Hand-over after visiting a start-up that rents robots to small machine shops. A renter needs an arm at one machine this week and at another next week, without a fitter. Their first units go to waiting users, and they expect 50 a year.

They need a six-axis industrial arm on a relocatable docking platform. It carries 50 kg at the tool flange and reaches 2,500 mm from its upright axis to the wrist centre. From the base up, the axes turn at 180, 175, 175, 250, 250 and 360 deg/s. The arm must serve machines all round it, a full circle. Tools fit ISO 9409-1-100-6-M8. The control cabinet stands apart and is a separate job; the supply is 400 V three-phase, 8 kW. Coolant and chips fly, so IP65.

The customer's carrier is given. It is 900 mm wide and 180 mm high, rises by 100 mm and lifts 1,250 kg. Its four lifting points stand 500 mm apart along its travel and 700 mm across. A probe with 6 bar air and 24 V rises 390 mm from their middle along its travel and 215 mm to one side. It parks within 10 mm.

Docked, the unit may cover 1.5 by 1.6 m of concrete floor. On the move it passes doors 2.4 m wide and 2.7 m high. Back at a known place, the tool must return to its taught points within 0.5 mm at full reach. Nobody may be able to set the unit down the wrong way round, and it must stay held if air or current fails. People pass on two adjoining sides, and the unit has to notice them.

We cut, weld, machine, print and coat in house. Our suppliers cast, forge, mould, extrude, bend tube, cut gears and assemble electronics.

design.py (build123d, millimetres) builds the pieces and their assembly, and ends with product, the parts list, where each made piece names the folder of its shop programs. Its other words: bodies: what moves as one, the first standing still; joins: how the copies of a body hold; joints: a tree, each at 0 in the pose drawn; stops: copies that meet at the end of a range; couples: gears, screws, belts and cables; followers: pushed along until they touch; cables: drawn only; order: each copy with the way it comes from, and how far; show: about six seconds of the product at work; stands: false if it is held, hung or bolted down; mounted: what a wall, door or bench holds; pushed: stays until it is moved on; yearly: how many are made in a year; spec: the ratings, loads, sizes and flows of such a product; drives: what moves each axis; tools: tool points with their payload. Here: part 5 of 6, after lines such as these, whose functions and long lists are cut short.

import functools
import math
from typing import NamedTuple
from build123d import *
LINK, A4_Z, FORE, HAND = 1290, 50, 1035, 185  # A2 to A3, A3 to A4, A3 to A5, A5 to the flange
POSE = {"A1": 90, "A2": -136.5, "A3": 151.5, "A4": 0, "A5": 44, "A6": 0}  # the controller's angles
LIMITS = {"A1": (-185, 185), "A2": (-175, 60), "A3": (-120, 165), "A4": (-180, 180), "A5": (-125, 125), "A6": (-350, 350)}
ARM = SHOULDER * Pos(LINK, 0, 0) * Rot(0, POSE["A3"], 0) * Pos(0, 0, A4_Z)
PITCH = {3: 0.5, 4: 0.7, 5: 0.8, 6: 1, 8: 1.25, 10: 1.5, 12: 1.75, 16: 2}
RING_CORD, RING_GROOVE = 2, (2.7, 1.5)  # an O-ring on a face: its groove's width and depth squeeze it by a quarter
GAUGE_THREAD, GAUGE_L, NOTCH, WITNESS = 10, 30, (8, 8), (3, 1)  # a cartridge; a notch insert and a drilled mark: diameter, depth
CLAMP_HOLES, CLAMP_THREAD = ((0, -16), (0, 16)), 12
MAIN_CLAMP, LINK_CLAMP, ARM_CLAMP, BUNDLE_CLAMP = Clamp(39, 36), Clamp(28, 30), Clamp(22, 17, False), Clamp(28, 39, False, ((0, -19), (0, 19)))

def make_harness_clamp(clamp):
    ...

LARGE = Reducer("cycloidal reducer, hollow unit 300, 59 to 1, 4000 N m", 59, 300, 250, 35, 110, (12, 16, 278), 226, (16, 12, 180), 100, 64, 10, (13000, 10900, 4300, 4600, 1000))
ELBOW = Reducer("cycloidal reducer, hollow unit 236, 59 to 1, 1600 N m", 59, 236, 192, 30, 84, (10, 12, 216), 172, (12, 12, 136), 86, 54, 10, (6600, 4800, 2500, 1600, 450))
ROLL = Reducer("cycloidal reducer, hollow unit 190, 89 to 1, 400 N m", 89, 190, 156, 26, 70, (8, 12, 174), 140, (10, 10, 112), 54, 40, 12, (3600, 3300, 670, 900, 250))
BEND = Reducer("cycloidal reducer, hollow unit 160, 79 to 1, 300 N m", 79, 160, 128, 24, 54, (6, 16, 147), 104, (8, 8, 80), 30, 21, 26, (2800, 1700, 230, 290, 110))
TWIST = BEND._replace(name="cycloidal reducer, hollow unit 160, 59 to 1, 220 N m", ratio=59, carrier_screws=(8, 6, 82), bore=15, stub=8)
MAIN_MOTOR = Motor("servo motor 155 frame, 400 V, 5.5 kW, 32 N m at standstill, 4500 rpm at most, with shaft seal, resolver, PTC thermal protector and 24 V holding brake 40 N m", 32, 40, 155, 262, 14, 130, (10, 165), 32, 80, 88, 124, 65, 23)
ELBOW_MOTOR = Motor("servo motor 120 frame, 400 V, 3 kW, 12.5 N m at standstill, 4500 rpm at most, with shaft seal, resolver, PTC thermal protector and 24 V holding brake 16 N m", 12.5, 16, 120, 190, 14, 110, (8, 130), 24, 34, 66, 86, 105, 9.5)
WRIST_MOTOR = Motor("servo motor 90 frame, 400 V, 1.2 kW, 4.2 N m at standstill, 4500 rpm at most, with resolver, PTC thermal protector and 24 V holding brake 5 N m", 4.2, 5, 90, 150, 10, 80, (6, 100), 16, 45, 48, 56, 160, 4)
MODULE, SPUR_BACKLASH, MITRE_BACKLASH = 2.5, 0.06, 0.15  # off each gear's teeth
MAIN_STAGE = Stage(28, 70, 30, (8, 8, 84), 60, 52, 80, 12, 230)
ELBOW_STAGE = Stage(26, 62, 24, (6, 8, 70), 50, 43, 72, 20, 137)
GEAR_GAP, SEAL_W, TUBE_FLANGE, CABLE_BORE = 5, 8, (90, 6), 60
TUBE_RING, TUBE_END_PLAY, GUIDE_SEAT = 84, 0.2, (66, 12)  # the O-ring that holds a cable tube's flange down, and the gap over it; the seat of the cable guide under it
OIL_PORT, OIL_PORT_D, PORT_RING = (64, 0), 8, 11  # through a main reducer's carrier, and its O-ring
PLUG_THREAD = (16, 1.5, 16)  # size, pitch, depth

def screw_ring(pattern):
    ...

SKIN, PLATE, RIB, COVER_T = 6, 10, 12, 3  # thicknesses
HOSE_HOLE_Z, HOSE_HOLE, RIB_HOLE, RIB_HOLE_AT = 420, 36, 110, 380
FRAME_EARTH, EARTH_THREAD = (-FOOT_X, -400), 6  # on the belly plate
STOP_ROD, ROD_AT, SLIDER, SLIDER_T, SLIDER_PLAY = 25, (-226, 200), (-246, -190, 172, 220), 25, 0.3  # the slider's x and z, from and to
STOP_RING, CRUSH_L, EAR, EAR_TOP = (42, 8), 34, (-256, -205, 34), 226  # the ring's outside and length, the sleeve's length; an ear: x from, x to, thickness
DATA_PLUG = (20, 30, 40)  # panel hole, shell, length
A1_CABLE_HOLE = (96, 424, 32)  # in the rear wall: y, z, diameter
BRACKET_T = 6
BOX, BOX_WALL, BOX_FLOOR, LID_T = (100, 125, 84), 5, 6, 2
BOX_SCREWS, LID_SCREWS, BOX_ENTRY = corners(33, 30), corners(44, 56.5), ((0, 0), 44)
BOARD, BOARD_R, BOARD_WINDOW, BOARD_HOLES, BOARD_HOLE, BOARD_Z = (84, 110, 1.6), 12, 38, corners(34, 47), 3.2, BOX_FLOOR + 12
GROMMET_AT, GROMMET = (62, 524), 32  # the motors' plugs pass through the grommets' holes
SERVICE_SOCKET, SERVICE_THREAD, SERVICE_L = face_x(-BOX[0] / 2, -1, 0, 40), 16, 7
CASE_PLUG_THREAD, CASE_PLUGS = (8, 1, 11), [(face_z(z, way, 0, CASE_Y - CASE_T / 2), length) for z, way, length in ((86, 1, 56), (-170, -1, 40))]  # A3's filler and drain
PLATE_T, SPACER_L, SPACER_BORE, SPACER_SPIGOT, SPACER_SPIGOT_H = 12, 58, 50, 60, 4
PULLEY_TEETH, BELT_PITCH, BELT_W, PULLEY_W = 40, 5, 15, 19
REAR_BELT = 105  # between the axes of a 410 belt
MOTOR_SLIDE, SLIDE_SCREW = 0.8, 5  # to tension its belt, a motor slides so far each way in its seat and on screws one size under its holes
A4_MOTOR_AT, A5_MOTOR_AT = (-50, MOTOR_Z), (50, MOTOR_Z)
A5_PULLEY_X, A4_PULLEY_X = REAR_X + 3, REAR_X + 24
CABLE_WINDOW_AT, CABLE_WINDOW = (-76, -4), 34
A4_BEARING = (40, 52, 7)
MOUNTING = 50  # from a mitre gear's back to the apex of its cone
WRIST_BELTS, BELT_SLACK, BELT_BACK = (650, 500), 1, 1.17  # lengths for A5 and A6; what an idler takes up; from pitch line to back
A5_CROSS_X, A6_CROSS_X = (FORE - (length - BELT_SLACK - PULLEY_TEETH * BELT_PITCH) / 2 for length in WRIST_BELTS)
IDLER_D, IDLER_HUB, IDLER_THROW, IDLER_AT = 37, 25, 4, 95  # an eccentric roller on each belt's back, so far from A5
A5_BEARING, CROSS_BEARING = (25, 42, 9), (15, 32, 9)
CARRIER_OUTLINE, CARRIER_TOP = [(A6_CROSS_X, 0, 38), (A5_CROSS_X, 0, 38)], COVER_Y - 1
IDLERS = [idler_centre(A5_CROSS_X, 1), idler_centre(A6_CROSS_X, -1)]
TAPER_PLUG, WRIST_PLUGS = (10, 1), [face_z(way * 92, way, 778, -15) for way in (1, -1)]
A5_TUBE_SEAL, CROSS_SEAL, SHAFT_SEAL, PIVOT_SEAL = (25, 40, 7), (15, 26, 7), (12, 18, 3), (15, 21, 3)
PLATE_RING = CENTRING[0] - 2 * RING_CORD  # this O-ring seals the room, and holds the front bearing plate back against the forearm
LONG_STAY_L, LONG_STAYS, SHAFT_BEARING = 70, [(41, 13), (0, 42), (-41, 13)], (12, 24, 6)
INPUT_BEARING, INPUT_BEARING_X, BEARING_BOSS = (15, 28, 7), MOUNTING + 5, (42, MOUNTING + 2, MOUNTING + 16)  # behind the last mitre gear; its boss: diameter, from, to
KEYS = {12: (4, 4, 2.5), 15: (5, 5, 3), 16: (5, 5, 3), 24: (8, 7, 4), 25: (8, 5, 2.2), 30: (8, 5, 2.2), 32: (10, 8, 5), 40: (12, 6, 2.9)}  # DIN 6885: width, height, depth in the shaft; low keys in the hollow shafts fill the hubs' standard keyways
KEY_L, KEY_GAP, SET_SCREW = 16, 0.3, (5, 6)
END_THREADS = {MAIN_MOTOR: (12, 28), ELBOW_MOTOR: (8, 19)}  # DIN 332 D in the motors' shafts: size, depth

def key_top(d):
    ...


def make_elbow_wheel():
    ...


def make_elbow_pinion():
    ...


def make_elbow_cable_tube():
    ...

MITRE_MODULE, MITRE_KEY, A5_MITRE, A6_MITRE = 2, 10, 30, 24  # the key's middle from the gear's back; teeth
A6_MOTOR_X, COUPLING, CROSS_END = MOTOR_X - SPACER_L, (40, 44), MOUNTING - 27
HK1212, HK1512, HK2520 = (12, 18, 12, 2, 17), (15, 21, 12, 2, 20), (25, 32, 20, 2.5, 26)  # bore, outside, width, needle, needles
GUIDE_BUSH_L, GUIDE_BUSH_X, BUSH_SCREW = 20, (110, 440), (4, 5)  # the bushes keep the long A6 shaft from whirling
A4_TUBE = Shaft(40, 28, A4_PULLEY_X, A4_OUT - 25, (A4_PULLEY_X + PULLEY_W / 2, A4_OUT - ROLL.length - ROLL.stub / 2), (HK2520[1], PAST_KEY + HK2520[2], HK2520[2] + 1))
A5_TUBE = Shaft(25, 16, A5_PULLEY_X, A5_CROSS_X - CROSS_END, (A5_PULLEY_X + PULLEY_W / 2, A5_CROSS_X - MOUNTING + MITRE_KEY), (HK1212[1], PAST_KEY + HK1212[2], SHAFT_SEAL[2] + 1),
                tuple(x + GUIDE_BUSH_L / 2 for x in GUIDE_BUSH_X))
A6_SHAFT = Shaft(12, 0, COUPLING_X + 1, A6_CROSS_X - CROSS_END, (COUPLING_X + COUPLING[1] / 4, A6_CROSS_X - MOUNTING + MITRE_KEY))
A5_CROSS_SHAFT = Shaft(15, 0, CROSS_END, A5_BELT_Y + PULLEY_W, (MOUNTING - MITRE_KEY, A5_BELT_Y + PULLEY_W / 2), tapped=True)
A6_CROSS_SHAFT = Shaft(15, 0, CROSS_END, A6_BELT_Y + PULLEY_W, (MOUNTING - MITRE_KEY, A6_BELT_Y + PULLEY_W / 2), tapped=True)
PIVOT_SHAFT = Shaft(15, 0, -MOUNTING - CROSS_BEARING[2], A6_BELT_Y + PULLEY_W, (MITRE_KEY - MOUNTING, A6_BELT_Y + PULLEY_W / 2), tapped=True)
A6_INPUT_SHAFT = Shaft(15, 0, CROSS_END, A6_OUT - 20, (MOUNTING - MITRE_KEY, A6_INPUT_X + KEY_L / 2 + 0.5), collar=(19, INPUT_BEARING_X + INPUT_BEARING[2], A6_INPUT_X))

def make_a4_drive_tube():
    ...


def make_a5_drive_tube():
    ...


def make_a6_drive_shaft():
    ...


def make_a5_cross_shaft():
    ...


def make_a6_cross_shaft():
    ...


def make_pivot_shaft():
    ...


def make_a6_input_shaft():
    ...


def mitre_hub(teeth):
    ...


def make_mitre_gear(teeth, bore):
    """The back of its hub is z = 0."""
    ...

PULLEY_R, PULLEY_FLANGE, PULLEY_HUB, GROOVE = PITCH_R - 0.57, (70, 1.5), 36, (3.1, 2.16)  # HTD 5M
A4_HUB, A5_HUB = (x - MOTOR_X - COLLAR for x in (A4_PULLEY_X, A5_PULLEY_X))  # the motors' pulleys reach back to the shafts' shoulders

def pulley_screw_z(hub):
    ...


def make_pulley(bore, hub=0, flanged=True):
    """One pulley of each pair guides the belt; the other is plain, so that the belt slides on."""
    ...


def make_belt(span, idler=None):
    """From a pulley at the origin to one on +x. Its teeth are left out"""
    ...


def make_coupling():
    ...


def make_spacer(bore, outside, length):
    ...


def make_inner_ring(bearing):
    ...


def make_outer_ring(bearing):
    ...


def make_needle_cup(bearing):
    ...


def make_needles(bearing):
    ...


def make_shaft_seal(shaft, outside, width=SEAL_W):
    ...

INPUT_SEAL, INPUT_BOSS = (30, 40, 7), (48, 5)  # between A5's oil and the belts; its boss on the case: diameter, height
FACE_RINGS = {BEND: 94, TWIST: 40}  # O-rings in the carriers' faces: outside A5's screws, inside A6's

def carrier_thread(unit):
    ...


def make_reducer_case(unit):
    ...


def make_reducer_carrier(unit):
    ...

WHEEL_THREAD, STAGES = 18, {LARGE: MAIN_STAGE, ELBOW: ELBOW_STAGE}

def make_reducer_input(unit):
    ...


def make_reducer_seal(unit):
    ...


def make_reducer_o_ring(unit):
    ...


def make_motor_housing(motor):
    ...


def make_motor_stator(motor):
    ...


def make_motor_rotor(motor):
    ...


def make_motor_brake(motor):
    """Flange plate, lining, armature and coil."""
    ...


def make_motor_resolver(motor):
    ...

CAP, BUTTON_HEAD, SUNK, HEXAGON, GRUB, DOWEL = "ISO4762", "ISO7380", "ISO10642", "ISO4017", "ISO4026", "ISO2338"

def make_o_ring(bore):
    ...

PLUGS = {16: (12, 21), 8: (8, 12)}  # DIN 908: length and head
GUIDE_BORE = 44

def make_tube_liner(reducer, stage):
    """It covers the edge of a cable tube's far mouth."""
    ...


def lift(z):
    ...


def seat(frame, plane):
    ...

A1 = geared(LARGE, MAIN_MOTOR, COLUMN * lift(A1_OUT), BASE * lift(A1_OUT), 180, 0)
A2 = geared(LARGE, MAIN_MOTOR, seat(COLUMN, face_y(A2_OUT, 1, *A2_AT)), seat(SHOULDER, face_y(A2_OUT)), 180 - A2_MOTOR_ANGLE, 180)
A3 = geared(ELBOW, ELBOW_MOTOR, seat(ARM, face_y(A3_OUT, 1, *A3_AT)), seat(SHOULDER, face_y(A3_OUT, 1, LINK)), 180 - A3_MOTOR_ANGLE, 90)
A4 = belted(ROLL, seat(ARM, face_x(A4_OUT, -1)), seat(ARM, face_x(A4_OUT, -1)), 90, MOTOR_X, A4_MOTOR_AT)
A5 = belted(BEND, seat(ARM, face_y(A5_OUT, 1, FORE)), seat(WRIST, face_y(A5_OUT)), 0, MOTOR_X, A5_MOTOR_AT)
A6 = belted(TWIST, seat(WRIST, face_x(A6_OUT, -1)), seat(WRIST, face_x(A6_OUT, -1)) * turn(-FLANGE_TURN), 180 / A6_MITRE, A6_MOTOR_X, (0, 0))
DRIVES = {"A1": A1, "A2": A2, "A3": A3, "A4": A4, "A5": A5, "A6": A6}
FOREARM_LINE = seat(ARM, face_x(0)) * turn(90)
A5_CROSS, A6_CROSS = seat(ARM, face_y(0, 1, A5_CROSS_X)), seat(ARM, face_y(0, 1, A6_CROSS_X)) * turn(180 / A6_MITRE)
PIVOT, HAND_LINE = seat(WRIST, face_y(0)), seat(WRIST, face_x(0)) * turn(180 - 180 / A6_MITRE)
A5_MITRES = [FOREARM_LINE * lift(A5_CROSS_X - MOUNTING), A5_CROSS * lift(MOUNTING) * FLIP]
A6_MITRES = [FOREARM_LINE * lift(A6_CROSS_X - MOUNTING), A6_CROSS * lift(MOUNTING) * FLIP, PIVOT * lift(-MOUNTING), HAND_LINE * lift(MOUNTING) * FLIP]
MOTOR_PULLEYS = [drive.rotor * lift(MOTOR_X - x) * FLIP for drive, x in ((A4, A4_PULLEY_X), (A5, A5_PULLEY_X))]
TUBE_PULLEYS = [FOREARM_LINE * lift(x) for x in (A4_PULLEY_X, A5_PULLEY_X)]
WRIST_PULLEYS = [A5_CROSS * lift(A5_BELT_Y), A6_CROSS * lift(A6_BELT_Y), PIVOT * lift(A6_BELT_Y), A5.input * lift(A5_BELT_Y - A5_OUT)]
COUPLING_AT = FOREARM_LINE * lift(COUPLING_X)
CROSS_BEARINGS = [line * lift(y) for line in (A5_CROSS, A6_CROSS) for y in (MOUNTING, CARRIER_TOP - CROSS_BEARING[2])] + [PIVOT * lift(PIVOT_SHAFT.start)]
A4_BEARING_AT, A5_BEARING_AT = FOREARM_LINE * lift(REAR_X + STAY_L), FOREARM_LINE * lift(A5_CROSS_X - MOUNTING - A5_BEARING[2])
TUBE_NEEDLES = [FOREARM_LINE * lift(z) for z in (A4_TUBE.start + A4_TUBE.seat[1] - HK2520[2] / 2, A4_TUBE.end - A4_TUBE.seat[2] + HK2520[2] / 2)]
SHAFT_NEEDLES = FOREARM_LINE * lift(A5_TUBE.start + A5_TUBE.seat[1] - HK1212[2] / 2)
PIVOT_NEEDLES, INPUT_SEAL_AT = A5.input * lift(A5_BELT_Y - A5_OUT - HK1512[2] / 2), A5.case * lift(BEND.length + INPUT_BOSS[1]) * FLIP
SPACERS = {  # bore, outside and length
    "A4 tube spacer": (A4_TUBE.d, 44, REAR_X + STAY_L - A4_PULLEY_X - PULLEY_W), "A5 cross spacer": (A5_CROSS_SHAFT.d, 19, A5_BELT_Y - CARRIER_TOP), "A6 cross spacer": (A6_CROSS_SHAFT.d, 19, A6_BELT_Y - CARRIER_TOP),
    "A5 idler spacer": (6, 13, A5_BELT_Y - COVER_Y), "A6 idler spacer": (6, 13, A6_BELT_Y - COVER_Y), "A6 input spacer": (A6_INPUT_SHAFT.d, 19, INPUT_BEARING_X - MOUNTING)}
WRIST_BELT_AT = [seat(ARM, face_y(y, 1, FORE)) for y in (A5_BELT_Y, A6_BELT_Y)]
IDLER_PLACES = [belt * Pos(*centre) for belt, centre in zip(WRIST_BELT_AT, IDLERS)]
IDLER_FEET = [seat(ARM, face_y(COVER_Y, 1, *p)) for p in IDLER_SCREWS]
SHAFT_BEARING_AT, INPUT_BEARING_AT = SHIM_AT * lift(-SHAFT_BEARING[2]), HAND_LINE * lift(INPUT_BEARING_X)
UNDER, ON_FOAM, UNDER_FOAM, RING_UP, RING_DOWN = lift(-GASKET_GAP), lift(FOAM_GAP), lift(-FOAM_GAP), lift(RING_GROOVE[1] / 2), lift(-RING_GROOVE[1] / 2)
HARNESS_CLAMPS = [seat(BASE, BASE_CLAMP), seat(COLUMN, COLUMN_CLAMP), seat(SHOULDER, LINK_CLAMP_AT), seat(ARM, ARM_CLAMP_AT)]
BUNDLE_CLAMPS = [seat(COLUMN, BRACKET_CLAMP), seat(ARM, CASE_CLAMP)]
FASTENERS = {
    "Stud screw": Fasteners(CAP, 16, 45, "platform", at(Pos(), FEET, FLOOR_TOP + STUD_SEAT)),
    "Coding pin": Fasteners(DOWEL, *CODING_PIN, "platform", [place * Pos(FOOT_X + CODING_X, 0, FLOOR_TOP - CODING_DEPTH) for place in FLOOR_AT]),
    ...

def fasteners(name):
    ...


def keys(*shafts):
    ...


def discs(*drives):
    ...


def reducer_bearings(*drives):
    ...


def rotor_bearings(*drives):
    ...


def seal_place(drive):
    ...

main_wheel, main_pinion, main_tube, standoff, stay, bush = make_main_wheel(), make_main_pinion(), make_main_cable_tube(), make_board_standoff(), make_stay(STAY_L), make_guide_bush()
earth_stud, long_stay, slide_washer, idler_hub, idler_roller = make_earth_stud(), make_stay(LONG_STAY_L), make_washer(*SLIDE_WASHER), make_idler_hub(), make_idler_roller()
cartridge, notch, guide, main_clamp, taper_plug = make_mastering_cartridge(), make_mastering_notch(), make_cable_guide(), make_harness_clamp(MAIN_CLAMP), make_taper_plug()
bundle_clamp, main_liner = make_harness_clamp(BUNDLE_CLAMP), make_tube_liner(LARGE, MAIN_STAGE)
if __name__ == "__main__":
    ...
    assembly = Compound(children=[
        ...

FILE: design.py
        *[d.input * make_reducer_input(LARGE) for d in (A1, A2)],  # Main reducer input
        *[d.case * make_reducer_seal(LARGE) for d in (A1, A2)],  # Main reducer seal
        *[d.case * make_reducer_o_ring(LARGE) for d in (A1, A2)],  # Main reducer O-ring
        *discs(A1, A2),  # Main reducer disc
        *reducer_bearings(A1, A2),  # Main reducer bearing
        A3.case * make_reducer_case(ELBOW),  # A3 reducer case-1
        A3.carrier * make_reducer_carrier(ELBOW),  # A3 reducer carrier-1
        A3.input * make_reducer_input(ELBOW),  # A3 reducer input-1
        A3.case * make_reducer_seal(ELBOW),  # A3 reducer seal-1
        A3.case * make_reducer_o_ring(ELBOW),  # A3 reducer O-ring-1
        *discs(A3),  # A3 reducer disc
        *reducer_bearings(A3),  # A3 reducer bearing
        A4.case * make_reducer_case(ROLL),  # A4 reducer case-1
        A4.carrier * make_reducer_carrier(ROLL),  # A4 reducer carrier-1
        A4.input * make_reducer_input(ROLL),  # A4 reducer input-1
        A4.case * make_reducer_seal(ROLL),  # A4 reducer seal-1
        A4.case * make_reducer_o_ring(ROLL),  # A4 reducer O-ring-1
        *discs(A4),  # A4 reducer disc
        *reducer_bearings(A4),  # A4 reducer bearing
        A5.case * make_reducer_case(BEND),  # A5 reducer case-1
        A5.carrier * make_reducer_carrier(BEND),  # A5 reducer carrier-1
        A5.input * make_reducer_input(BEND),  # A5 reducer input-1
        A5.case * make_reducer_seal(BEND),  # A5 reducer seal-1
        A5.case * make_reducer_o_ring(BEND),  # A5 reducer O-ring-1
        INPUT_SEAL_AT * make_shaft_seal(*INPUT_SEAL),  # A5 input seal-1
        A5.carrier * RING_UP * make_o_ring(FACE_RINGS[BEND]),  # A5 carrier O-ring-1
        *discs(A5),  # A5 reducer disc
        *reducer_bearings(A5),  # A5 reducer bearing
        A6.case * make_reducer_case(TWIST),  # A6 reducer case-1
        A6.carrier * make_reducer_carrier(TWIST),  # A6 reducer carrier-1
        A6.input * make_reducer_input(TWIST),  # A6 reducer input-1
        A6.case * make_reducer_seal(TWIST),  # A6 reducer seal-1
        A6.case * make_reducer_o_ring(TWIST),  # A6 reducer O-ring-1
        A6.carrier * RING_UP * make_o_ring(FACE_RINGS[TWIST]),  # Tool flange O-ring-1
        *discs(A6),  # A6 reducer disc
        *reducer_bearings(A6),  # A6 reducer bearing
        *[d.stator * make_motor_housing(MAIN_MOTOR) for d in (A1, A2)],  # Main motor housing
        *[d.stator * make_motor_stator(MAIN_MOTOR) for d in (A1, A2)],  # Main motor stator
        *[d.rotor * make_motor_rotor(MAIN_MOTOR) for d in (A1, A2)],  # Main motor rotor
        *[d.stator * make_motor_brake(MAIN_MOTOR) for d in (A1, A2)],  # Main motor brake
        *[d.stator * make_motor_resolver(MAIN_MOTOR) for d in (A1, A2)],  # Main motor resolver
        *rotor_bearings(A1, A2),  # Main motor bearing
        A3.stator * make_motor_housing(ELBOW_MOTOR),  # Elbow motor housing-1
        A3.stator * make_motor_stator(ELBOW_MOTOR),  # Elbow motor stator-1
        A3.rotor * make_motor_rotor(ELBOW_MOTOR),  # Elbow motor rotor-1
        A3.stator * make_motor_brake(ELBOW_MOTOR),  # Elbow motor brake-1
        A3.stator * make_motor_resolver(ELBOW_MOTOR),  # Elbow motor resolver-1
        *rotor_bearings(A3),  # Elbow motor bearing
        *[d.stator * make_motor_housing(WRIST_MOTOR) for d in (A4, A5, A6)],  # Wrist motor housing
        *[d.stator * make_motor_stator(WRIST_MOTOR) for d in (A4, A5, A6)],  # Wrist motor stator
        *[d.rotor * make_motor_rotor(WRIST_MOTOR) for d in (A4, A5, A6)],  # Wrist motor rotor
        *[d.stator * make_motor_brake(WRIST_MOTOR) for d in (A4, A5, A6)],  # Wrist motor brake
        *[d.stator * make_motor_resolver(WRIST_MOTOR) for d in (A4, A5, A6)],  # Wrist motor resolver
        *rotor_bearings(A4, A5, A6),  # Wrist motor bearing
        *[d.input * lift(LARGE.length + GEAR_GAP) * main_wheel for d in (A1, A2)],  # Main gear wheel
        *[d.rotor * main_pinion for d in (A1, A2)],  # Main pinion
        *[d.carrier * main_tube for d in (A1, A2)],  # Main cable tube
        *[seal_place(d) * make_shaft_seal(MAIN_STAGE.tube, MAIN_STAGE.seal) for d in (A1, A2)],  # Main tube seal
        *[d.stator * RING_DOWN * make_o_ring(MAIN_MOTOR.pilot) for d in (A1, A2)],  # Main motor O-ring
        A3.stator * RING_DOWN * make_o_ring(ELBOW_MOTOR.pilot),  # Elbow motor O-ring-1
        *[d.carrier * RING_DOWN * make_o_ring(TUBE_RING) for d in (A1, A2, A3)],  # Cable tube O-ring
        A3.input * lift(ELBOW.length + GEAR_GAP) * make_elbow_wheel(),  # Elbow gear wheel-1
        A3.rotor * make_elbow_pinion(),  # Elbow pinion-1
        A3.carrier * make_elbow_cable_tube(),  # Elbow cable tube-1
        seal_place(A3) * make_shaft_seal(ELBOW_STAGE.tube, ELBOW_STAGE.seal),  # Elbow tube seal-1
        *[d.carrier * Pos(*OIL_PORT) * RING_DOWN * make_o_ring(PORT_RING) for d in (A1, A2)],  # Oil port O-ring
        *[d.carrier * guide for d in (A1, A2, A3)],  # Cable guide
        *[place * main_clamp for place in HARNESS_CLAMPS[:2]],  # Main harness clamp
        HARNESS_CLAMPS[2] * make_harness_clamp(LINK_CLAMP),  # Link harness clamp-1
        HARNESS_CLAMPS[3] * make_harness_clamp(ARM_CLAMP),  # Arm harness clamp-1
        *[place * bundle_clamp for place in BUNDLE_CLAMPS],  # Bundle clamp
        *[d.carrier * main_liner for d in (A1, A2)],  # Main tube liner
        A3.carrier * make_tube_liner(ELBOW, ELBOW_STAGE),  # Elbow tube liner-1
        FOREARM_LINE * make_a4_drive_tube(),  # A4 drive tube-1
        FOREARM_LINE * make_a5_drive_tube(),  # A5 drive tube-1
        FOREARM_LINE * make_a6_drive_shaft(),  # A6 drive shaft-1
        A5_CROSS * make_a5_cross_shaft(),  # A5 cross shaft-1
        A6_CROSS * make_a6_cross_shaft(),  # A6 cross shaft-1
        PIVOT * make_pivot_shaft(),  # Pivot shaft-1
        HAND_LINE * make_a6_input_shaft(),  # A6 input shaft-1
        *[FOREARM_LINE * lift(x) * bush for x in GUIDE_BUSH_X],  # Guide bush
        COUPLING_AT * make_coupling(),  # Coupling-1
        *keys((FOREARM_LINE, A4_TUBE)),  # A4 tube key
        *keys((FOREARM_LINE, A5_TUBE)),  # A5 tube key
        *keys((FOREARM_LINE, A6_SHAFT)),  # Small key
        *keys((A5_CROSS, A5_CROSS_SHAFT), (A6_CROSS, A6_CROSS_SHAFT), (PIVOT, PIVOT_SHAFT), (HAND_LINE, A6_INPUT_SHAFT)),  # Key
        A5_MITRES[0] * make_mitre_gear(A5_MITRE, A5_TUBE.d),  # A5 tube mitre gear-1
        A5_MITRES[1] * make_mitre_gear(A5_MITRE, A5_CROSS_SHAFT.d),  # A5 cross mitre gear-1
        A6_MITRES[0] * make_mitre_gear(A6_MITRE, A6_SHAFT.d),  # A6 shaft mitre gear-1
        *[place * make_mitre_gear(A6_MITRE, PIVOT_SHAFT.d) for place in A6_MITRES[1:]],  # A6 mitre gear
        MOTOR_PULLEYS[0] * make_pulley(WRIST_MOTOR.shaft, A4_HUB),  # A4 motor pulley-1
        MOTOR_PULLEYS[1] * make_pulley(WRIST_MOTOR.shaft, A5_HUB),  # A5 motor pulley-1
        TUBE_PULLEYS[0] * make_pulley(A4_TUBE.d, flanged=False),  # A4 tube pulley-1
        TUBE_PULLEYS[1] * make_pulley(A5_TUBE.d, flanged=False),  # A5 tube pulley-1
        *[place * make_pulley(PIVOT_SHAFT.d) for place in WRIST_PULLEYS[:2]],  # Wrist pulley
        WRIST_PULLEYS[2] * make_pulley(PIVOT_SHAFT.d, flanged=False),  # Pivot pulley-1
        WRIST_PULLEYS[3] * make_pulley(BEND.shaft, flanged=False),  # A5 input pulley-1
        *[seat(ARM, Plane((x, 0, 0), (0, *motor), (1, 0, 0))) * make_belt(REAR_BELT) for x, motor in ((A4_PULLEY_X, A4_MOTOR_AT), (A5_PULLEY_X, A5_MOTOR_AT))],  # Motor belt
        WRIST_BELT_AT[0] * make_belt(FORE - A5_CROSS_X, IDLERS[0]),  # A5 belt-1
        WRIST_BELT_AT[1] * make_belt(FORE - A6_CROSS_X, IDLERS[1]),  # A6 belt-1
        *[place * idler_hub for place in IDLER_PLACES],  # Idler hub
        *[place * idler_roller for place in IDLER_PLACES],  # Idler roller
        TUBE_PULLEYS[0] * lift(PULLEY_W) * make_spacer(*SPACERS["A4 tube spacer"]),  # A4 tube spacer-1
        A5_CROSS * lift(CARRIER_TOP) * make_spacer(*SPACERS["A5 cross spacer"]),  # A5 cross spacer-1
        A6_CROSS * lift(CARRIER_TOP) * make_spacer(*SPACERS["A6 cross spacer"]),  # A6 cross spacer-1
        IDLER_FEET[0] * make_spacer(*SPACERS["A5 idler spacer"]),  # A5 idler spacer-1
        IDLER_FEET[1] * make_spacer(*SPACERS["A6 idler spacer"]),  # A6 idler spacer-1
        HAND_LINE * lift(MOUNTING) * make_spacer(*SPACERS["A6 input spacer"]),  # A6 input spacer-1
        A4_BEARING_AT * make_inner_ring(A4_BEARING),  # A4 tube bearing inner ring-1
        A4_BEARING_AT * make_outer_ring(A4_BEARING),  # A4 tube bearing outer ring-1
        A5_BEARING_AT * make_inner_ring(A5_BEARING),  # A5 tube bearing inner ring-1
        A5_BEARING_AT * make_outer_ring(A5_BEARING),  # A5 tube bearing outer ring-1
        SHAFT_BEARING_AT * make_inner_ring(SHAFT_BEARING),  # A6 shaft bearing inner ring-1
        SHAFT_BEARING_AT * make_outer_ring(SHAFT_BEARING),  # A6 shaft bearing outer ring-1
        INPUT_BEARING_AT * make_inner_ring(INPUT_BEARING),  # A6 input bearing inner ring-1
        INPUT_BEARING_AT * make_outer_ring(INPUT_BEARING),  # A6 input bearing outer ring-1
        *[place * make_inner_ring(CROSS_BEARING) for place in CROSS_BEARINGS],  # Wrist bearing inner ring
        *[place * make_outer_ring(CROSS_BEARING) for place in CROSS_BEARINGS],  # Wrist bearing outer ring
        *[place * make_needle_cup(HK2520) for place in TUBE_NEEDLES],  # Tube needle bearing cup
        *[place * make_needles(HK2520) for place in TUBE_NEEDLES],  # Tube needle bearing needles
        SHAFT_NEEDLES * make_needle_cup(HK1212),  # Shaft needle bearing cup-1
        SHAFT_NEEDLES * make_needles(HK1212),  # Shaft needle bearing needles-1
        PIVOT_NEEDLES * make_needle_cup(HK1512),  # Pivot needle bearing cup-1
        PIVOT_NEEDLES * make_needles(HK1512),  # Pivot needle bearing needles-1
        *fasteners("Stud screw"),  # Stud screw
        *fasteners("Coding pin"),  # Coding pin
        *fasteners("Clamp pin"),  # Clamp pin
        *fasteners("Clamp screw"),  # Clamp screw
        *fasteners("Side cover screw"),  # Side cover screw
        *fasteners("Valve screw"),  # Valve screw
        *fasteners("Relay screw"),  # Relay screw
        *fasteners("Carrier coupling screw"),  # Carrier coupling screw
        *fasteners("Scanner screw"),  # Scanner screw
        *fasteners("Dock socket screw"),  # Dock socket screw
        *fasteners("Dock plug screw"),  # Dock plug screw
        *fasteners("Base pin"),  # Base pin
        *fasteners("Base bolt"),  # Base bolt
        *fasteners("Connector plate screw"),  # Connector plate screw
        *fasteners("Inspection cover screw"),  # Inspection cover screw
        *fasteners("Motor socket screw"),  # Motor socket screw
        *fasteners("Floor cover screw"),  # Floor cover screw
        *fasteners("Stop rod screw"),  # Stop rod screw
        *fasteners("Base clamp screw"),  # Base clamp screw
        *fasteners("Column clamp screw"),  # Column clamp screw
        *fasteners("Link clamp screw"),  # Link clamp screw
        *fasteners("Arm clamp screw"),  # Arm clamp screw
        *fasteners("Bracket clamp screw"),  # Bracket clamp screw
        *fasteners("Case clamp screw"),  # Case clamp screw
        *fasteners("A1 carrier screw"),  # A1 carrier screw
        *fasteners("A1 case screw"),  # A1 case screw
        *fasteners("A1 wheel screw"),  # A1 wheel screw
        *fasteners("A1 pinion screw"),  # A1 pinion screw
        *fasteners("A1 motor screw"),  # A1 motor screw
        *fasteners("A2 case screw"),  # A2 case screw
        *fasteners("A2 wheel screw"),  # A2 wheel screw
        *fasteners("A2 pinion screw"),  # A2 pinion screw
        *fasteners("A2 motor screw"),  # A2 motor screw
        *fasteners("Bracket screw with thread lock"),  # Bracket screw with thread lock
        *fasteners("Converter box screw"),  # Converter box screw
        *fasteners("Board screw"),  # Board screw
        *fasteners("Converter lid screw"),  # Converter lid screw
        *fasteners("A2 carrier screw"),  # A2 carrier screw
        *fasteners("A3 carrier screw"),  # A3 carrier screw
        *fasteners("Shoulder cap screw"),  # Shoulder cap screw
        *fasteners("Elbow cap screw"),  # Elbow cap screw
        *fasteners("Buffer screw"),  # Buffer screw
        *fasteners("Hatch screw"),  # Hatch screw
        *fasteners("Link hatch screw"),  # Link hatch screw
        *fasteners("Motor hatch screw"),  # Motor hatch screw
        *fasteners("Nose screw"),  # Nose screw
        *fasteners("Gauge bracket screw"),  # Gauge bracket screw
        *fasteners("Gauge bracket pin"),  # Gauge bracket pin
        *fasteners("A3 case screw"),  # A3 case screw

        *fasteners("A3 wheel screw"),  # A3 wheel screw
        *fasteners("A3 pinion screw"),  # A3 pinion screw
        *fasteners("A3 motor screw"),  # A3 motor screw
        *fasteners("Gear case pin"),  # Gear case pin
        *fasteners("Gear case screw"),  # Gear case screw
        *fasteners("A4 case screw"),  # A4 case screw
        *fasteners("Motor plate pin"),  # Motor plate pin
        *fasteners("Motor plate screw"),  # Motor plate screw
        *fasteners("A4 motor screw"),  # A4 motor screw
        *fasteners("A5 motor screw"),  # A5 motor screw
        *fasteners("A6 motor screw"),  # A6 motor screw
        *fasteners("Stay screw"),  # Stay screw
        *fasteners("Rear bearing plate screw"),  # Rear bearing plate screw
        *fasteners("Rear cover screw"),  # Rear cover screw
        *fasteners("A4 motor pulley screw"),  # A4 motor pulley screw
        *fasteners("A5 motor pulley screw"),  # A5 motor pulley screw
        *fasteners("A4 tube pulley screw"),  # A4 tube pulley screw
        *fasteners("A5 tube pulley screw"),  # A5 tube pulley screw
        *fasteners("A4 input screw"),  # A4 input screw
        *fasteners("A6 input screw"),  # A6 input screw
        *fasteners("Coupling motor screw"),  # Coupling motor screw
        *fasteners("Coupling shaft screw"),  # Coupling shaft screw
        *fasteners("Guide bush screw"),  # Guide bush screw
        *fasteners("A4 carrier screw"),  # A4 carrier screw
        *fasteners("Front plate pin"),  # Front plate pin
        *fasteners("Long stay screw"),  # Long stay screw
        *fasteners("Shaft bearing plate screw"),  # Shaft bearing plate screw
        *fasteners("A5 idler screw"),  # A5 idler screw
        *fasteners("A6 idler screw"),  # A6 idler screw
        *fasteners("Wrist screw"),  # Wrist screw
        *fasteners("Bevel carrier screw"),  # Bevel carrier screw
        *fasteners("A5 case screw"),  # A5 case screw
        *fasteners("Wrist cover screw"),  # Wrist cover screw
        *fasteners("A5 tube gear screw"),  # A5 tube gear screw
        *fasteners("A5 cross gear screw"),  # A5 cross gear screw
        *fasteners("A6 shaft gear screw"),  # A6 shaft gear screw
        *fasteners("A6 cross gear screw"),  # A6 cross gear screw
        *fasteners("Pivot gear screw"),  # Pivot gear screw
        *fasteners("A6 input gear screw"),  # A6 input gear screw
        *fasteners("A5 cross pulley screw"),  # A5 cross pulley screw
        *fasteners("A6 cross pulley screw"),  # A6 cross pulley screw
        *fasteners("Pivot pulley screw"),  # Pivot pulley screw
        *fasteners("A5 input pulley screw"),  # A5 input pulley screw
        *fasteners("A5 cross end screw"),  # A5 cross end screw
        *fasteners("A6 cross end screw"),  # A6 cross end screw
        *fasteners("Pivot end screw"),  # Pivot end screw
        *fasteners("A5 carrier screw"),  # A5 carrier screw
        *fasteners("A6 case screw"),  # A6 case screw
        *fasteners("Swivel cap screw"),  # Swivel cap screw
        *fasteners("Tool flange screw with thread lock"),  # Tool flange screw with thread lock
    ])


# ---------------------------------------------------------------- the product
X, Y, Z = Vector(1, 0, 0), Vector(0, 1, 0), Vector(0, 0, 1)
ORANGE, BLACK_PAINT, PLATFORM_GREY, EARTH_WIRE = "#f0862c paint", "#141416 paint", "#383a40 paint", "#9cb82a plastic"
BRIGHT = ("A1 motor screw", "A2 motor screw", "Bracket screw with thread lock", "Wrist screw", "Wrist cover screw", "Rear cover screw", "Nose screw", "Inspection cover screw")
SCREW_FINISH = {**dict.fromkeys(BRIGHT, {"finish": "zinc steel"}), "Motor hatch screw": {"finish": ORANGE}}
UNITS = {"A1": ("Main reducer", 1, "Main motor", 1), "A2": ("Main reducer", 2, "Main motor", 2), "A3": ("A3 reducer", 1, "Elbow motor", 1),
         "A4": ("A4 reducer", 1, "Wrist motor", 1), "A5": ("A5 reducer", 1, "Wrist motor", 2), "A6": ("A6 reducer", 1, "Wrist motor", 3)}
RATINGS = {"A1": (3300, 7500, 180), "A2": (4000, 9000, 175), "A3": (1500, 3600, 175), "A4": (290, 750, 250), "A5": (270, 700, 250), "A6": (190, 480, 360)}  # N m, N m, degrees a second


def point(frame, at=(0, 0, 0)):
    return [round(v, 3) + 0.0 for v in (frame * Pos(*at)).position]


def way(frame, direction=Z):
    return [round(v, 6) + 0.0 for v in ((frame * Pos(*direction)).position - frame.position).normalized()]


def copies(name, *numbers):
    return [f"{name}-{n}" for n in numbers or (1,)]


def every(name, count):
    return copies(name, *range(1, count + 1))


def ones(*names):
    return [f"{name}-1" for name in names]


def reducer_parts(axis):
    """The copies that go with the case, with the carrier and with the input."""
    name, n = UNITS[axis][:2]
    pair = lambda part: copies(f"{name} {part}", 2 * n - 1, 2 * n)
    return [f"{name} {part}-{n}" for part in ("case", "seal", "O-ring")] + pair("bearing"), [f"{name} carrier-{n}"] + pair("disc"), [f"{name} input-{n}"]


def motor_parts(axis):
    """The copies that stand, and the one that turns."""
    name, n = UNITS[axis][2:]
    return [f"{name} {part}-{n}" for part in ("stator", "housing", "brake", "resolver")] + copies(f"{name} bearing", 2 * n - 1, 2 * n), [f"{name} rotor-{n}"]


def made(material, finish, *names):
    return {name: {"folder": name.lower().replace(" ", "_"), "material": material, "finish": finish} for name in names}


def bought(name, material, finish, grams, threads=(), **more):
    return {"bought": name, "material": material, "finish": finish, "grams": round(grams, 1), **({"threads": list(threads)} if threads else {}), **more}


def thread(size, start, end, male=False, pitch=None):
    return {"male": male, "d": size, "pitch": pitch or PITCH[size], "from": [round(v, 3) for v in start], "to": [round(v, 3) for v in end]}


def hub_thread(bore, z, outside):
    return thread(SET_SCREW[0], (key_top(bore) + KEY_GAP, 0, z), (outside, 0, z))


def reducer_pieces(axis):
    unit, name = DRIVES[axis].unit, UNITS[axis][0]
    steel = lambda k, threads=(), finish="bright steel": bought(unit.name, "hardened steel", finish, unit.grams[k], threads)
    rubber = lambda grams: bought(unit.name, "rubber NBR", "black rubber", grams)
    holes = lambda screws, z0, z1: [thread(screws[0], (*p, z0), (*p, z1)) for p in screw_ring(screws)]
    end = unit.length + unit.stub
    if unit in STAGES:
        in_input = holes(STAGES[unit].wheel_screws, end, end - WHEEL_THREAD)
    else:
        in_input = [] if unit is BEND else [hub_thread(unit.bore, end - unit.stub / 2, unit.shaft / 2)]
    return {f"{name} case": steel(0, finish=ORANGE), f"{name} carrier": steel(1, holes(unit.carrier_screws, 0, carrier_thread(unit))), f"{name} input": steel(2, in_input),
            f"{name} disc": steel(3), f"{name} bearing": steel(4), f"{name} seal": rubber(unit.length / 4), f"{name} O-ring": rubber(unit.pilot / 50)}


def motor_pieces(axis):
    motor, name = DRIVES[axis].motor, UNITS[axis][2]
    part = lambda share, finish="bright steel", material="steel", threads=(): bought(motor.name, material, finish, share * motor.kg * 1000, threads)
    end = [thread(size, (0, 0, -motor.stub), (0, 0, depth - motor.stub)) for other, (size, depth) in END_THREADS.items() if other is motor]
    return {f"{name} housing": part(0.19, BLACK_PAINT, "aluminium"), f"{name} stator": part(0.37, "copper"), f"{name} rotor": part(0.29, threads=end), f"{name} brake": part(0.11, "zinc steel"),
            f"{name} resolver": part(0.01, "copper"), f"{name} bearing": part(0.015)}


def two_parts(name, parts, description, grams):
    return {f"{name} {part}": bought(description, "bearing steel 100Cr6", "bright steel", grams / 2) for part in parts}


def mitre_piece(teeth, bore):
    return bought(f"mitre gear module {MITRE_MODULE}, {teeth} teeth, hardened, bore {bore} with keyway", "case-hardening steel 16MnCr5", "bright steel", 11 * teeth, [hub_thread(bore, MITRE_KEY, mitre_hub(teeth))])


def pulley_piece(bore, hub=0, flanged=True):
    screw = hub_thread(bore, pulley_screw_z(hub), PULLEY_HUB / 2 if hub else PULLEY_R - GROOVE[1])
    return bought(f"{'flanged ' * flanged}timing pulley HTD 5M, {PULLEY_TEETH} teeth, {PULLEY_W + hub} long, bore {bore} with keyway", "aluminium", "aluminium", 170 - 2 * bore + 2 * hub, [screw])


def belt_piece(length):
    return bought(f"timing belt HTD 5M, {BELT_W} wide, endless, {length} long", "rubber CR", "black rubber", 0.06 * length, flexible=True)


def key_piece(d, part=1):
    width, height, _ = KEYS[d]
    return bought(f"parallel key DIN6885-{part} A {width} x {height} x {KEY_L}", "steel C45", "bright steel", width * height * KEY_L * 0.0074)


def o_ring_piece(bore):
    return {"bought": f"ORING {bore}x{RING_CORD}", "material": "rubber NBR"}


def seal_piece(shaft, outside, width, grams):
    kind = "rotary shaft seal" if width > 4 else "sealing ring G for needle bearings"
    return bought(f"{kind} {shaft} x {outside} x {width}, nbr", "rubber NBR", "black rubber", grams)


def gear_pieces(name, stage, grams):
    description = f"input spur gear set of the cycloidal reducer, module {MODULE}, {stage.pinion} and {stage.wheel} teeth, case-hardened and ground to ISO 1328 grade 5"
    return {f"{name} {part}": bought(description, "case-hardening steel 16MnCr5", "bright steel", mass) for part, mass in zip(("gear wheel", "pinion"), grams)}


def clamp_piece(clamp):
    threads = [thread(6, (*p, 0), (*p, CLAMP_THREAD)) for p in CLAMP_HOLES] * clamp.tapped
    return bought(f"split harness clamp for a {clamp.bore} bundle, rubber-lined", "PA6", "black plastic", clamp.bore, threads)


def plug_piece(size, pitch, grams):
    return bought(f"screw plug DIN908 M{size}x{pitch}, magnetic, with sealing ring", "steel", "zinc steel", grams, [thread(size, (0, 0, 0), (0, 0, -PLUGS[size][0]), True, pitch)])


# Eight modules of 34 x 15: three for the phases of A1 and A2 (6 poles, 1000 V 70 A), one for A3 (3 poles, 690 V 40 A), two for A4 to A6 (9 poles, 500 V 16 A) and two for 24 V and signals.
DOCK = "modular docking connector, 8 modules, 6 poles 70 A, 3 poles 40 A, 9 poles 16 A, 50 signal poles, leading earth and lagging pilot contact, floating 2 mm, shuttered floor socket and plug"
MOTOR_CONNECTOR = "heavy-duty connector 24B, modular, 6 poles 70 A, 3 poles 40 A, 9 poles 16 A, 12 poles 10 A and earth, bulkhead housing with gasket and hood, IP65"
PIECES = {
    **made("structural steel S355", PLATFORM_GREY, "Deck plate", "Right side plate", "Left side plate", "Leg plate", "End panel", "Long rib", "Cross rib", "Belly plate", "Seat plate", "Sole plate"),
    **made("structural steel S355", "#26282c paint", "Floor plate"),
    **made("steel DC01", PLATFORM_GREY, "Long side cover", "Short side cover"),
    **made("steel DC01", BLACK_PAINT, "Connector plate", "Inspection cover", "Floor cover", "Converter lid"),
    **made("steel DC01", ORANGE, "Hatch cover", "Link hatch cover", "Motor hatch cover"),
    **made("structural steel S355", ORANGE, "Gauge bracket"),
    **made("structural steel S355", "blackened steel", "Stop slider"),
    **made("structural steel S355", "#8d9194 paint", "Converter bracket"),
    **made("ductile iron", BLACK_PAINT, "Base"),
    **made("ductile iron", ORANGE, "Rotating column", "Link arm"),
    # The foundry treats these to T6 before they are machined.
    **made("aluminium A356", ORANGE, "Arm housing", "Rear cover", "Forearm tube", "Wrist body", "Wrist cover", "Swivel housing"),
    **made("aluminium 6061-T6", ORANGE, "Gear case", "Elbow cap", "Swivel cap"),
    **made("aluminium 6061-T6", BLACK_PAINT, "Shoulder cap", "Converter box"),
    **made("aluminium 6061-T6", "aluminium", "Motor plate", "Motor spacer", "Rear bearing plate", "Front bearing plate", "Shaft bearing plate", "Bevel carrier"),
    **made("case-hardening steel 16MnCr5", "bright steel", "Centring stud", "Diamond stud", "Floating stud"),
    **made("steel C45", "bright steel", "Main cable tube", "Elbow cable tube", "Stay", "Long stay"),
    **made("hardened shaft steel", "bright steel", "A4 drive tube", "A5 drive tube", "A6 drive shaft", "A5 cross shaft", "A6 cross shaft", "Pivot shaft", "Stop rod"),
    **made("alloy steel 42CrMo4", "bright steel", "A6 input shaft"),
    **made("alloy steel 42CrMo4", "blackened steel", "Tool flange"),
    **made("acetal (POM)", "white plastic", "Guide bush"),
    **made("rubber NBR", "black rubber", "Bracket gasket", "Box gasket", "Wrist gasket"),
    **made("foam", "black rubber", "Connector gasket", "Inspection gasket", "Lid gasket", "Shoulder gasket", "Elbow gasket", "Rear gasket", "Floor gasket", "Hatch gasket", "Link hatch gasket", "Motor hatch gasket"),  # closed-cell EPDM
    **made("FR4", "green", "Converter board"),
    **{name: piece for axis in UNITS for name, piece in {**reducer_pieces(axis), **motor_pieces(axis)}.items()},
    **gear_pieces("Main", MAIN_STAGE, (4650, 1950)), **gear_pieces("Elbow", ELBOW_STAGE, (2950, 690)),
    # The reducers' screws are grade 10.9, with 300 HV washers on aluminium; set screws, idler screws and all screws in turning pieces get thread locker
    **{name: {"bought": f"{lot.standard} {'M' * (lot.standard != DOWEL)}{lot.size}x{lot.length}", **SCREW_FINISH.get(name, {})} for name, lot in FASTENERS.items()},
    "Floor anchor": bought("concrete anchor M16 with dome head", "steel", "zinc steel", 80),
    "Dock socket": bought(DOCK, "aluminium", BLACK_PAINT, 1400), "Dock plug": bought(DOCK, "aluminium", BLACK_PAINT, 1800),
    "Clamp module": bought("zero-point clamp module 160, spring locked, opens at 6 bar, 75 kN, with 24 V sensors for locked and seated and a port for a hand pump", "hardened stainless steel", "stainless steel", 8200),
    "Carrier coupling": bought("docking coupling for 6 bar air and two 24 V poles, open to the air when parted", "aluminium", "aluminium", 240),
    "Lifting pad": bought("polyurethane pad 75 x 50 with stud M12", "polyurethane", "black plastic", 320, [thread(12, (0, 0, 0), (0, 0, -PLATE), True)]),
    "Clamp valve": bought("solenoid valve 3/2 with spring return, normally vented, 24 V 2 W, with manifold for five 8 mm hoses", "aluminium", "aluminium", 350),
    "Consent relay": bought("two latching relays with forcibly guided contacts in an IP67 box, set and reset coils 24 V 1 W, contacts 24 V 2 A, with read-back", "aluminium", "aluminium", 230),
    "Laser scanner": bought("safety laser scanner 275 degrees, 24 V 6 W", "aluminium", "black plastic", 620),
    "Scanner window": bought("safety laser scanner 275 degrees, 24 V 6 W", "PC", "#08080a plastic", 50),
    "Base washer": {"bought": "ISO7089 M16"}, "Motor washer": {"bought": f"ISO7089 M{SLIDE_SCREW}"}, "Earth nut": {"bought": f"DIN1587 M{EARTH_THREAD}"},
    "A4 carrier washer": {"bought": "ISO7089 M10"}, "A5 carrier washer": {"bought": "ISO7089 M8"}, "Pulley washer": bought("wide washer ISO7093 M6", "steel", "zinc steel", 2.8),
    "Long stay washer": bought("sealing washer DIN7603 A 6 x 10 x 1", "copper", "copper", 0.4),
    "Gear shim": bought("shim ring DIN988 12 x 18 x 0.5", "steel", "bright steel", 0.6),
    "Earth stud": bought(f"earth stud M{EARTH_THREAD} with toothed washer, ring terminal and nut", "brass", "nickel", 14, [thread(EARTH_THREAD, (0, 0, 0), (0, 0, -8), True)]),
    "Main motor O-ring": o_ring_piece(MAIN_MOTOR.pilot), "Elbow motor O-ring": o_ring_piece(ELBOW_MOTOR.pilot), "Cable tube O-ring": o_ring_piece(TUBE_RING), "Service socket O-ring": o_ring_piece(SERVICE_THREAD + 2),
    "Oil port O-ring": o_ring_piece(PORT_RING), "Front plate O-ring": o_ring_piece(PLATE_RING), "Data socket O-ring": o_ring_piece(DATA_PLUG[0] + 2),
    "A5 carrier O-ring": o_ring_piece(FACE_RINGS[BEND]), "Tool flange O-ring": o_ring_piece(FACE_RINGS[TWIST]), "A5 input seal": bought(BEND.name, "rubber NBR", "black rubber", 7),
    "Motor socket": bought(MOTOR_CONNECTOR, "aluminium", BLACK_PAINT, 780), "Motor socket gasket": bought(MOTOR_CONNECTOR, "rubber NBR", "black rubber", 3),
    "Data socket": bought("circular connector M20, 12 poles, 24 V 4 A, keyed, panel socket with plug", "zinc", "black plastic", 90, [thread(DATA_PLUG[0], (0, 0, -COVER_T), (0, 0, -18), True, 1.5)]),
    "Data socket nut": bought("lock nut M20x1.5", "brass", "nickel", 12, [thread(DATA_PLUG[0], (0, 0, 0), (0, 0, -6), pitch=1.5)]),
    # A1 to A3 and the wrist's two gear rooms, with the reducers of A5 and A6, hold gear oil ISO VG 150; A4's reducer comes greased for life.
    "Oil plug": plug_piece(*PLUG_THREAD[:2], 24), "Small oil plug": plug_piece(*CASE_PLUG_THREAD[:2], 5),
    "Wrist oil plug": bought("taper screw plug DIN906 M10x1, with thread sealant", "steel", "zinc steel", 4, [thread(TAPER_PLUG[0], (0, 0, -1), (0, 0, -9), True, TAPER_PLUG[1])]),
    "Vent plug": bought("gearbox vent valve M16x1.5, opens at 0.1 bar, with sealing ring", "steel", "zinc steel", 28, [thread(PLUG_THREAD[0], (0, 0, 0), (0, 0, -PLUGS[PLUG_THREAD[0]][0]), True, PLUG_THREAD[1])]),
    "Window grommet": bought(f"split rubber grommet, hole {CABLE_WINDOW}, bore {ARM_CLAMP.bore + 1}, panel {PLATE_T}", "rubber NBR", "black rubber", 13),
    "Wall grommet": bought(f"split rubber grommet, hole {A1_CABLE_HOLE[2]}, for two cables, panel 12", "rubber NBR", "black rubber", 6),
    "Box grommet": bought(f"split EMC grommet of conductive rubber, hole {BOX_ENTRY[1]}, bears on the bared screens of seven cables, panel 13", "rubber NBR", "black rubber", 30),
    "Rib grommet": bought(f"open rubber grommet, hole {RIB_HOLE}, panel {RIB}", "rubber NBR", "black rubber", 34),
    "Panel grommet": bought(f"open rubber grommet, hole {HOSE_HOLE}, panel {PLATE}", "rubber NBR", "black rubber", 10),
    "Cable guide": bought(f"split rubber cable bush, hole {GUIDE_SEAT[0]}, bore {GUIDE_BORE}", "rubber NBR", "black rubber", 26),
    "Main harness clamp": clamp_piece(MAIN_CLAMP), "Link harness clamp": clamp_piece(LINK_CLAMP), "Arm harness clamp": clamp_piece(ARM_CLAMP), "Bundle clamp": clamp_piece(BUNDLE_CLAMP),
    **{f"{name} tube liner": bought(f"split rubber cable bush with collar, hole {stage.tube_bore}", "rubber NBR", "black rubber", stage.tube_bore / 5) for name, stage in (("Main", MAIN_STAGE), ("Elbow", ELBOW_STAGE))},
    "Bracket grommet": bought(f"split rubber grommet, hole {GROMMET}, for two cables, panel {BRACKET_T}", "rubber NBR", "black rubber", 4),
    "Service socket": bought("panel socket M16x1.5 for the mastering gauge, 4 poles, with cap", "brass", "nickel", 70, [thread(SERVICE_THREAD, (0, 0, 0), (0, 0, -SERVICE_L), True, 1.5)]),
    "Board standoff": bought(f"hexagon standoff M3 x {BOARD_Z - BOX_FLOOR}, male and female", "brass", "nickel", 2.6, [thread(3, (0, 0, 0), (0, 0, -6), True), thread(3, (0, 0, BOARD_Z - BOX_FLOOR), (0, 0, BOARD_Z - BOX_FLOOR - 8))]),
    # The buffers hold an axis that is moved with its brake released or overruns at set-up speed. After a crash at full speed they are changed.
    "Buffer": bought("polyurethane stop buffer 48 x 34 x 25 on a steel plate, two holes for M6", "TPU", "#d98a2b plastic", 95),
    "Wrist buffer": bought("polyurethane stop buffer 25 x 10 with stud M6", "TPU", "black rubber", 12, [thread(6, (0, 0, 0), (0, 0, -8), True)]),
    "Stop ring": bought(f"polyurethane ring buffer {STOP_RING[0]} x {STOP_ROD} x {STOP_RING[1]}", "TPU", "black rubber", 9),
    "Crush sleeve": bought(f"single-use crash element {STOP_RING[0]} x {STOP_ROD} x {CRUSH_L}, 80 kN over 24 mm", "aluminium", "aluminium", 70),
    "Breather": bought("pressure equalising vent M8, IP67, with cap", "steel", "black plastic", 35, [thread(8, (0, 0, 0), (0, 0, -9), True)]),
    "Mastering cartridge": bought("gauge cartridge M10 with sprung pin and pre-applied thread lock", "steel", "blackened steel", 15, [thread(GAUGE_THREAD, (0, 0, 2), (0, 0, GAUGE_L), True)]),
    "Mastering notch": bought("hardened vee insert 8 x 8 for a gauge cartridge", "hardened steel", "bright steel", 3),
    "Main tube seal": seal_piece(MAIN_STAGE.tube, MAIN_STAGE.seal, SEAL_W, 39), "Elbow tube seal": seal_piece(ELBOW_STAGE.tube, ELBOW_STAGE.seal, SEAL_W, 37),
    "A5 tube seal": seal_piece(*A5_TUBE_SEAL, 10), "Cross shaft seal": seal_piece(*CROSS_SEAL, 5), "A6 shaft seal": seal_piece(*SHAFT_SEAL, 1), "Pivot seal": seal_piece(*PIVOT_SEAL, 1.3),
    "Coupling": bought("bellows coupling 40 x 44, 20 N m, bores 16 and 12 with keyways", "aluminium", "aluminium", 130,
                       [hub_thread(bore, side * COUPLING[1] / 4, COUPLING[0] / 2) for bore, side in ((WRIST_MOTOR.shaft, -1), (A6_SHAFT.d, 1))]),
    "A4 tube key": key_piece(A4_TUBE.d, 3), "A5 tube key": key_piece(A5_TUBE.d, 3), "Small key": key_piece(A6_SHAFT.d), "Key": key_piece(PIVOT_SHAFT.d),
    "A5 tube mitre gear": mitre_piece(A5_MITRE, A5_TUBE.d), "A5 cross mitre gear": mitre_piece(A5_MITRE, A5_CROSS_SHAFT.d),
    "A6 shaft mitre gear": mitre_piece(A6_MITRE, A6_SHAFT.d), "A6 mitre gear": mitre_piece(A6_MITRE, PIVOT_SHAFT.d),
    "A4 motor pulley": pulley_piece(WRIST_MOTOR.shaft, A4_HUB), "A5 motor pulley": pulley_piece(WRIST_MOTOR.shaft, A5_HUB),
    "A4 tube pulley": pulley_piece(A4_TUBE.d, flanged=False), "A5 tube pulley": pulley_piece(A5_TUBE.d, flanged=False),
    "Wrist pulley": pulley_piece(PIVOT_SHAFT.d), "Pivot pulley": pulley_piece(PIVOT_SHAFT.d, flanged=False), "A5 input pulley": pulley_piece(BEND.shaft, flanged=False),
    "Motor belt": belt_piece(2 * REAR_BELT + PULLEY_TEETH * BELT_PITCH), "A5 belt": belt_piece(WRIST_BELTS[0]), "A6 belt": belt_piece(WRIST_BELTS[1]),
    **two_parts("Idler", ("hub", "roller"), f"belt idler {IDLER_D} x {PULLEY_W - 2} on sealed ball bearings, with eccentric hub", 120),
    **{name: bought(f"spacer sleeve {bore} x {outside} x {length}", "steel", "bright steel", 0.0062 * (outside**2 - bore**2) * length) for name, (bore, outside, length) in SPACERS.items()},
    **two_parts("A4 tube bearing", ("inner ring", "outer ring"), "ball bearing 6808-2RS, 40 x 52 x 7", 34),
    **two_parts("A5 tube bearing", ("inner ring", "outer ring"), "ball bearing 6905-2RS, 25 x 42 x 9", 42),
    "Wrist bearing inner ring": {"bought": "BEARING 6002"}, "Wrist bearing outer ring": {"bought": "BEARING 6002"},
    "A6 shaft bearing inner ring": {"bought": "BEARING 6901"}, "A6 shaft bearing outer ring": {"bought": "BEARING 6901"},
    "A6 input bearing inner ring": {"bought": "BEARING 6902"}, "A6 input bearing outer ring": {"bought": "BEARING 6902"},
    **two_parts("Tube needle bearing", ("cup", "needles"), "drawn cup needle bearing HK2520, 25 x 32 x 20", 33),
    **two_parts("Shaft needle bearing", ("cup", "needles"), "drawn cup needle bearing HK1212, 12 x 18 x 12", 10),
    **two_parts("Pivot needle bearing", ("cup", "needles"), "drawn cup needle bearing HK1512, 15 x 21 x 12", 11),
}


def needle_bearing(name, *numbers):
    return copies(f"{name} needle bearing cup", *numbers) + copies(f"{name} needle bearing needles", *numbers)


def ball_bearing(name, n=1):
    return [f"{name} bearing inner ring-{n}", f"{name} bearing outer ring-{n}"]


def body(name, *parts, holds=(), carries=(), drives=(), turns=()):
    """A body's copies: its own, its screws, and its share of the reducers and motors of the axes named."""
    units = [reducer_parts(a)[0] for a in holds] + [reducer_parts(a)[1] for a in carries] + [motor_parts(a)[0] for a in drives] + [motor_parts(a)[1] for a in turns]
    screws = [every(screw, len(lot.places)) for screw, lot in FASTENERS.items() if lot.body == name]
    return {name: [copy for lot in (*parts, *units, *screws) for copy in lot]}


BODIES = {
    **body("platform", ones("Deck plate", "Base", "Main cable tube"), carries=["A1"]),
    **body("stop slider", ["Stop slider-1"]),
    **body("column", ones("Rotating column", "Wall grommet", "Converter bracket", "Bracket grommet", "Converter box", "Service socket", "Converter board", "Converter lid"),
           ones("Bracket gasket", "Box gasket", "Lid gasket", "Box grommet", "Service socket O-ring"), every("Main motor O-ring", 2), copies("Oil plug", 2, 3), every("Board standoff", 4), every("Main tube seal", 2),
           every("Vent plug", 2), copies("Earth stud", 4, 5, 6, 7), ["Mastering notch-1", "Mastering cartridge-2", "Main harness clamp-2", "Bundle clamp-1"], holds=["A1", "A2"], drives=["A1", "A2"]),
    **body("link", ones("Link arm", "Shoulder cap", "Elbow cap", "Shoulder gasket", "Elbow gasket", "Elbow cable tube", "Link harness clamp"), copies("Cable tube O-ring", 2, 3), copies("Cable guide", 2, 3), every("Buffer", 4),
           ones("Link hatch cover", "Link hatch gasket", "Elbow tube liner"), ["Main cable tube-2", "Main tube liner-2", "Earth stud-8", "Oil port O-ring-2", "Mastering notch-2", "Mastering cartridge-3"], carries=["A2", "A3"]),
    **body("arm", ones("Arm housing", "Breather", "Gear case", "Elbow tube seal", "Motor plate", "Motor spacer", "Rear bearing plate", "Rear cover", "A4 tube bearing outer ring"),
           ones("Elbow motor O-ring", "Rear gasket", "Hatch gasket", "Hatch cover", "Gauge bracket", "Window grommet", "Arm harness clamp"), ["Oil plug-4", "Mastering notch-3", "Mastering cartridge-4"],
           ones("Motor hatch cover", "Motor hatch gasket"), ["Bundle clamp-2"], every("Small oil plug", 2), every("Motor washer", 8), every("Stay", 3), every("Motor belt", 2), holds=["A3", "A4"], drives=["A3", "A4", "A5", "A6"]),
    **body("forearm", ones("Forearm tube", "Front bearing plate", "Wrist body", "Bevel carrier", "Wrist gasket", "Wrist cover", "A5 belt", "A6 belt", "A5 tube bearing outer ring"),
           ones("Shaft bearing plate", "A6 shaft bearing outer ring", "A5 idler spacer", "A6 idler spacer", "Front plate O-ring", "A5 tube seal", "A5 input seal"), every("Long stay", 3), every("Idler hub", 2), every("Idler roller", 2),
           every("Wrist bearing outer ring", 4), every("Cross shaft seal", 2), every("Wrist oil plug", 2), every("Wrist buffer", 2), every("A4 carrier washer", ROLL.carrier_screws[1]),
           every("Long stay washer", 3), ["Mastering notch-4", "Mastering cartridge-5"], holds=["A5"], carries=["A4"]),
    **body("hand", ones("Swivel housing", "Swivel cap", "A5 carrier O-ring", "A6 input bearing outer ring"), ["Wrist bearing outer ring-5", "Mastering notch-5"], copies("Wrist oil plug", 3, 4),
           every("A5 carrier washer", BEND.carrier_screws[1]), holds=["A6"], carries=["A5"]),
    **body("flange", ones("Tool flange", "Tool flange O-ring"), carries=["A6"]),
    **body("A1 input", reducer_parts("A1")[2], ["Main gear wheel-1"]),
    **body("A2 input", reducer_parts("A2")[2], ["Main gear wheel-2"]),
    **body("A3 input", reducer_parts("A3")[2], ["Elbow gear wheel-1"]),
    **body("A4 input", reducer_parts("A4")[2], ones("A4 drive tube", "A4 tube pulley", "A4 tube spacer", "A4 tube bearing inner ring"), every("A4 tube key", 2), needle_bearing("Tube", 1, 2)),
    **body("A5 input", reducer_parts("A5")[2], ones("A5 input pulley", "Pivot seal"), needle_bearing("Pivot")),
    **body("A6 input", reducer_parts("A6")[2], ones("A6 input shaft", "A6 input spacer", "A6 input bearing inner ring"), ["A6 mitre gear-3"], copies("Key", 7, 8)),
    **body("A5 tube", ones("A5 drive tube", "A5 tube pulley", "A5 tube mitre gear", "A5 tube bearing inner ring"), every("A5 tube key", 2), ["A6 shaft seal-1"], every("Guide bush", 2), needle_bearing("Shaft")),
    **body("A5 cross shaft", ones("A5 cross shaft", "A5 cross mitre gear", "A5 cross spacer", "Wrist pulley", "Pulley washer"), copies("Key", 1, 2), copies("Wrist bearing inner ring", 1, 2)),
    **body("A6 cross shaft", ones("A6 cross shaft", "A6 mitre gear", "A6 cross spacer"), ["Wrist pulley-2", "Pulley washer-2"], copies("Key", 3, 4), copies("Wrist bearing inner ring", 3, 4)),
    **body("pivot shaft", ["Pivot shaft-1", "A6 mitre gear-2", "Pivot pulley-1", "Pulley washer-3", "Wrist bearing inner ring-5"], copies("Key", 5, 6)),
    **body("A1 rotor", ["Main pinion-1"], turns=["A1"]),
    **body("A2 rotor", ["Main pinion-2"], turns=["A2"]),
    **body("A3 rotor", ["Elbow pinion-1"], turns=["A3"]),
    **body("A4 rotor", ["A4 motor pulley-1"], turns=["A4"]),
    **body("A5 rotor", ["A5 motor pulley-1"], turns=["A5"]),
    **body("A6 rotor", ones("Coupling", "A6 drive shaft", "A6 shaft mitre gear", "Gear shim", "A6 shaft bearing inner ring"), every("Small key", 2), turns=["A6"]),
}


def joined(how, firsts, seconds):
    return [[a, b, how] for a in firsts for b in seconds]


def paired(how, firsts, seconds):
    return [[a, b, how] for a, b in zip(firsts, seconds)]


SIDES, RIBS, PANELS = ones("Right side plate", "Left side plate"), every("Long rib", 2) + every("Cross rib", 2), every("End panel", 2)
STUDS = every("Floating stud", 2) + ones("Centring stud", "Diamond stud")
# The machined joints of arm housing, gear case, forearm, wrist body and swivel cap get liquid sealant, which is not listed
JOINS = [
    *joined("weld", ones("Deck plate", "Belly plate"), SIDES + RIBS + PANELS), *joined("weld", ["Seat plate-1"], RIBS), *joined("weld", PANELS, SIDES + RIBS[:2]), *joined("weld", SIDES, RIBS[2:]),
    *joined("weld", ["Deck plate-1"], every("Leg plate", 4) + every("Sole plate", 4)), *paired("weld", every("Sole plate", 4), every("Leg plate", 4)),
    *paired("weld", every("Leg plate", 4) + every("Sole plate", 4), copies("End panel", 2, 2, 1, 1) * 2), *paired("weld", every("Sole plate", 4), SIDES + SIDES[::-1]),
    *paired("press", every("Clamp pin", 8), copies("Sole plate", 1, 1, 2, 2, 3, 3, 4, 4)), *joined("press", every("Base pin", 2), ["Seat plate-1"]),
    *joined("press", every("Gear case pin", 2) + every("Motor plate pin", 2) + every("Gauge bracket pin", 2), ["Arm housing-1"]), ["Front plate pin-1", "Front bearing plate-1", "press"],
    *joined("press", every("Main tube seal", 2), ["Rotating column-1"]), ["Elbow tube seal-1", "Gear case-1", "press"],
    *paired("press", ones("A5 tube seal", "A6 shaft seal", "Pivot seal") + every("Cross shaft seal", 2), ones("Front bearing plate", "A5 drive tube", "A5 reducer input", "Bevel carrier", "Bevel carrier")),
    *paired("snap", ones("Wall grommet", "Bracket grommet", "Box grommet", "Window grommet"), ones("Rotating column", "Converter bracket", "Converter bracket", "Motor plate")),
    *paired("press", every("Cable guide", 3), ones("Base", "Link arm", "Link arm")), *joined("press", every("Stop ring", 2), ["Stop rod-1"]),
    *paired("press", every("Main tube liner", 2), every("Main cable tube", 2)), ["Elbow tube liner-1", "Elbow cable tube-1", "press"],
    *paired("press", every("Mastering notch", 5), ones("Rotating column", "Link arm", "Gear case", "Forearm tube", "Swivel housing")), *paired("press", every("Coding pin", 2), every("Floor plate", 2)),
    *paired("press", ball_bearing("A4 tube"), ones("A4 drive tube", "Rear bearing plate")), *paired("press", ball_bearing("A5 tube"), ones("A5 drive tube", "Front bearing plate")),
    *paired("press", ball_bearing("A6 shaft"), ones("A6 drive shaft", "Shaft bearing plate")), *paired("press", ball_bearing("A6 input"), ones("A6 input shaft", "Swivel housing")),
    *paired("press", every("Wrist bearing inner ring", 5), ones("A5 cross shaft", "A5 cross shaft", "A6 cross shaft", "A6 cross shaft", "Pivot shaft")),
    *paired("press", every("Wrist bearing outer ring", 5), ones(*["Bevel carrier"] * 4, "Swivel cap")),
    *joined("press", every("Tube needle bearing cup", 2), ["A4 drive tube-1"]), ["Shaft needle bearing cup-1", "A5 drive tube-1", "press"],
    ["Pivot needle bearing cup-1", "A5 reducer input-1", "press"], *paired("clamp", every("Clamp module", 4), STUDS),
]


def hinge(name, on, moves, frame, direction=Z):
    travel = {"range": [limit - POSE[name] for limit in LIMITS[name]]} if name in LIMITS else {}
    return {"name": name, "type": "hinge", "on": on, "moves": moves, "at": point(frame), "axis": way(frame, direction), **travel}


def spindle(name, on, frame, direction=Z):
    return hinge(name, on, name, frame, direction)
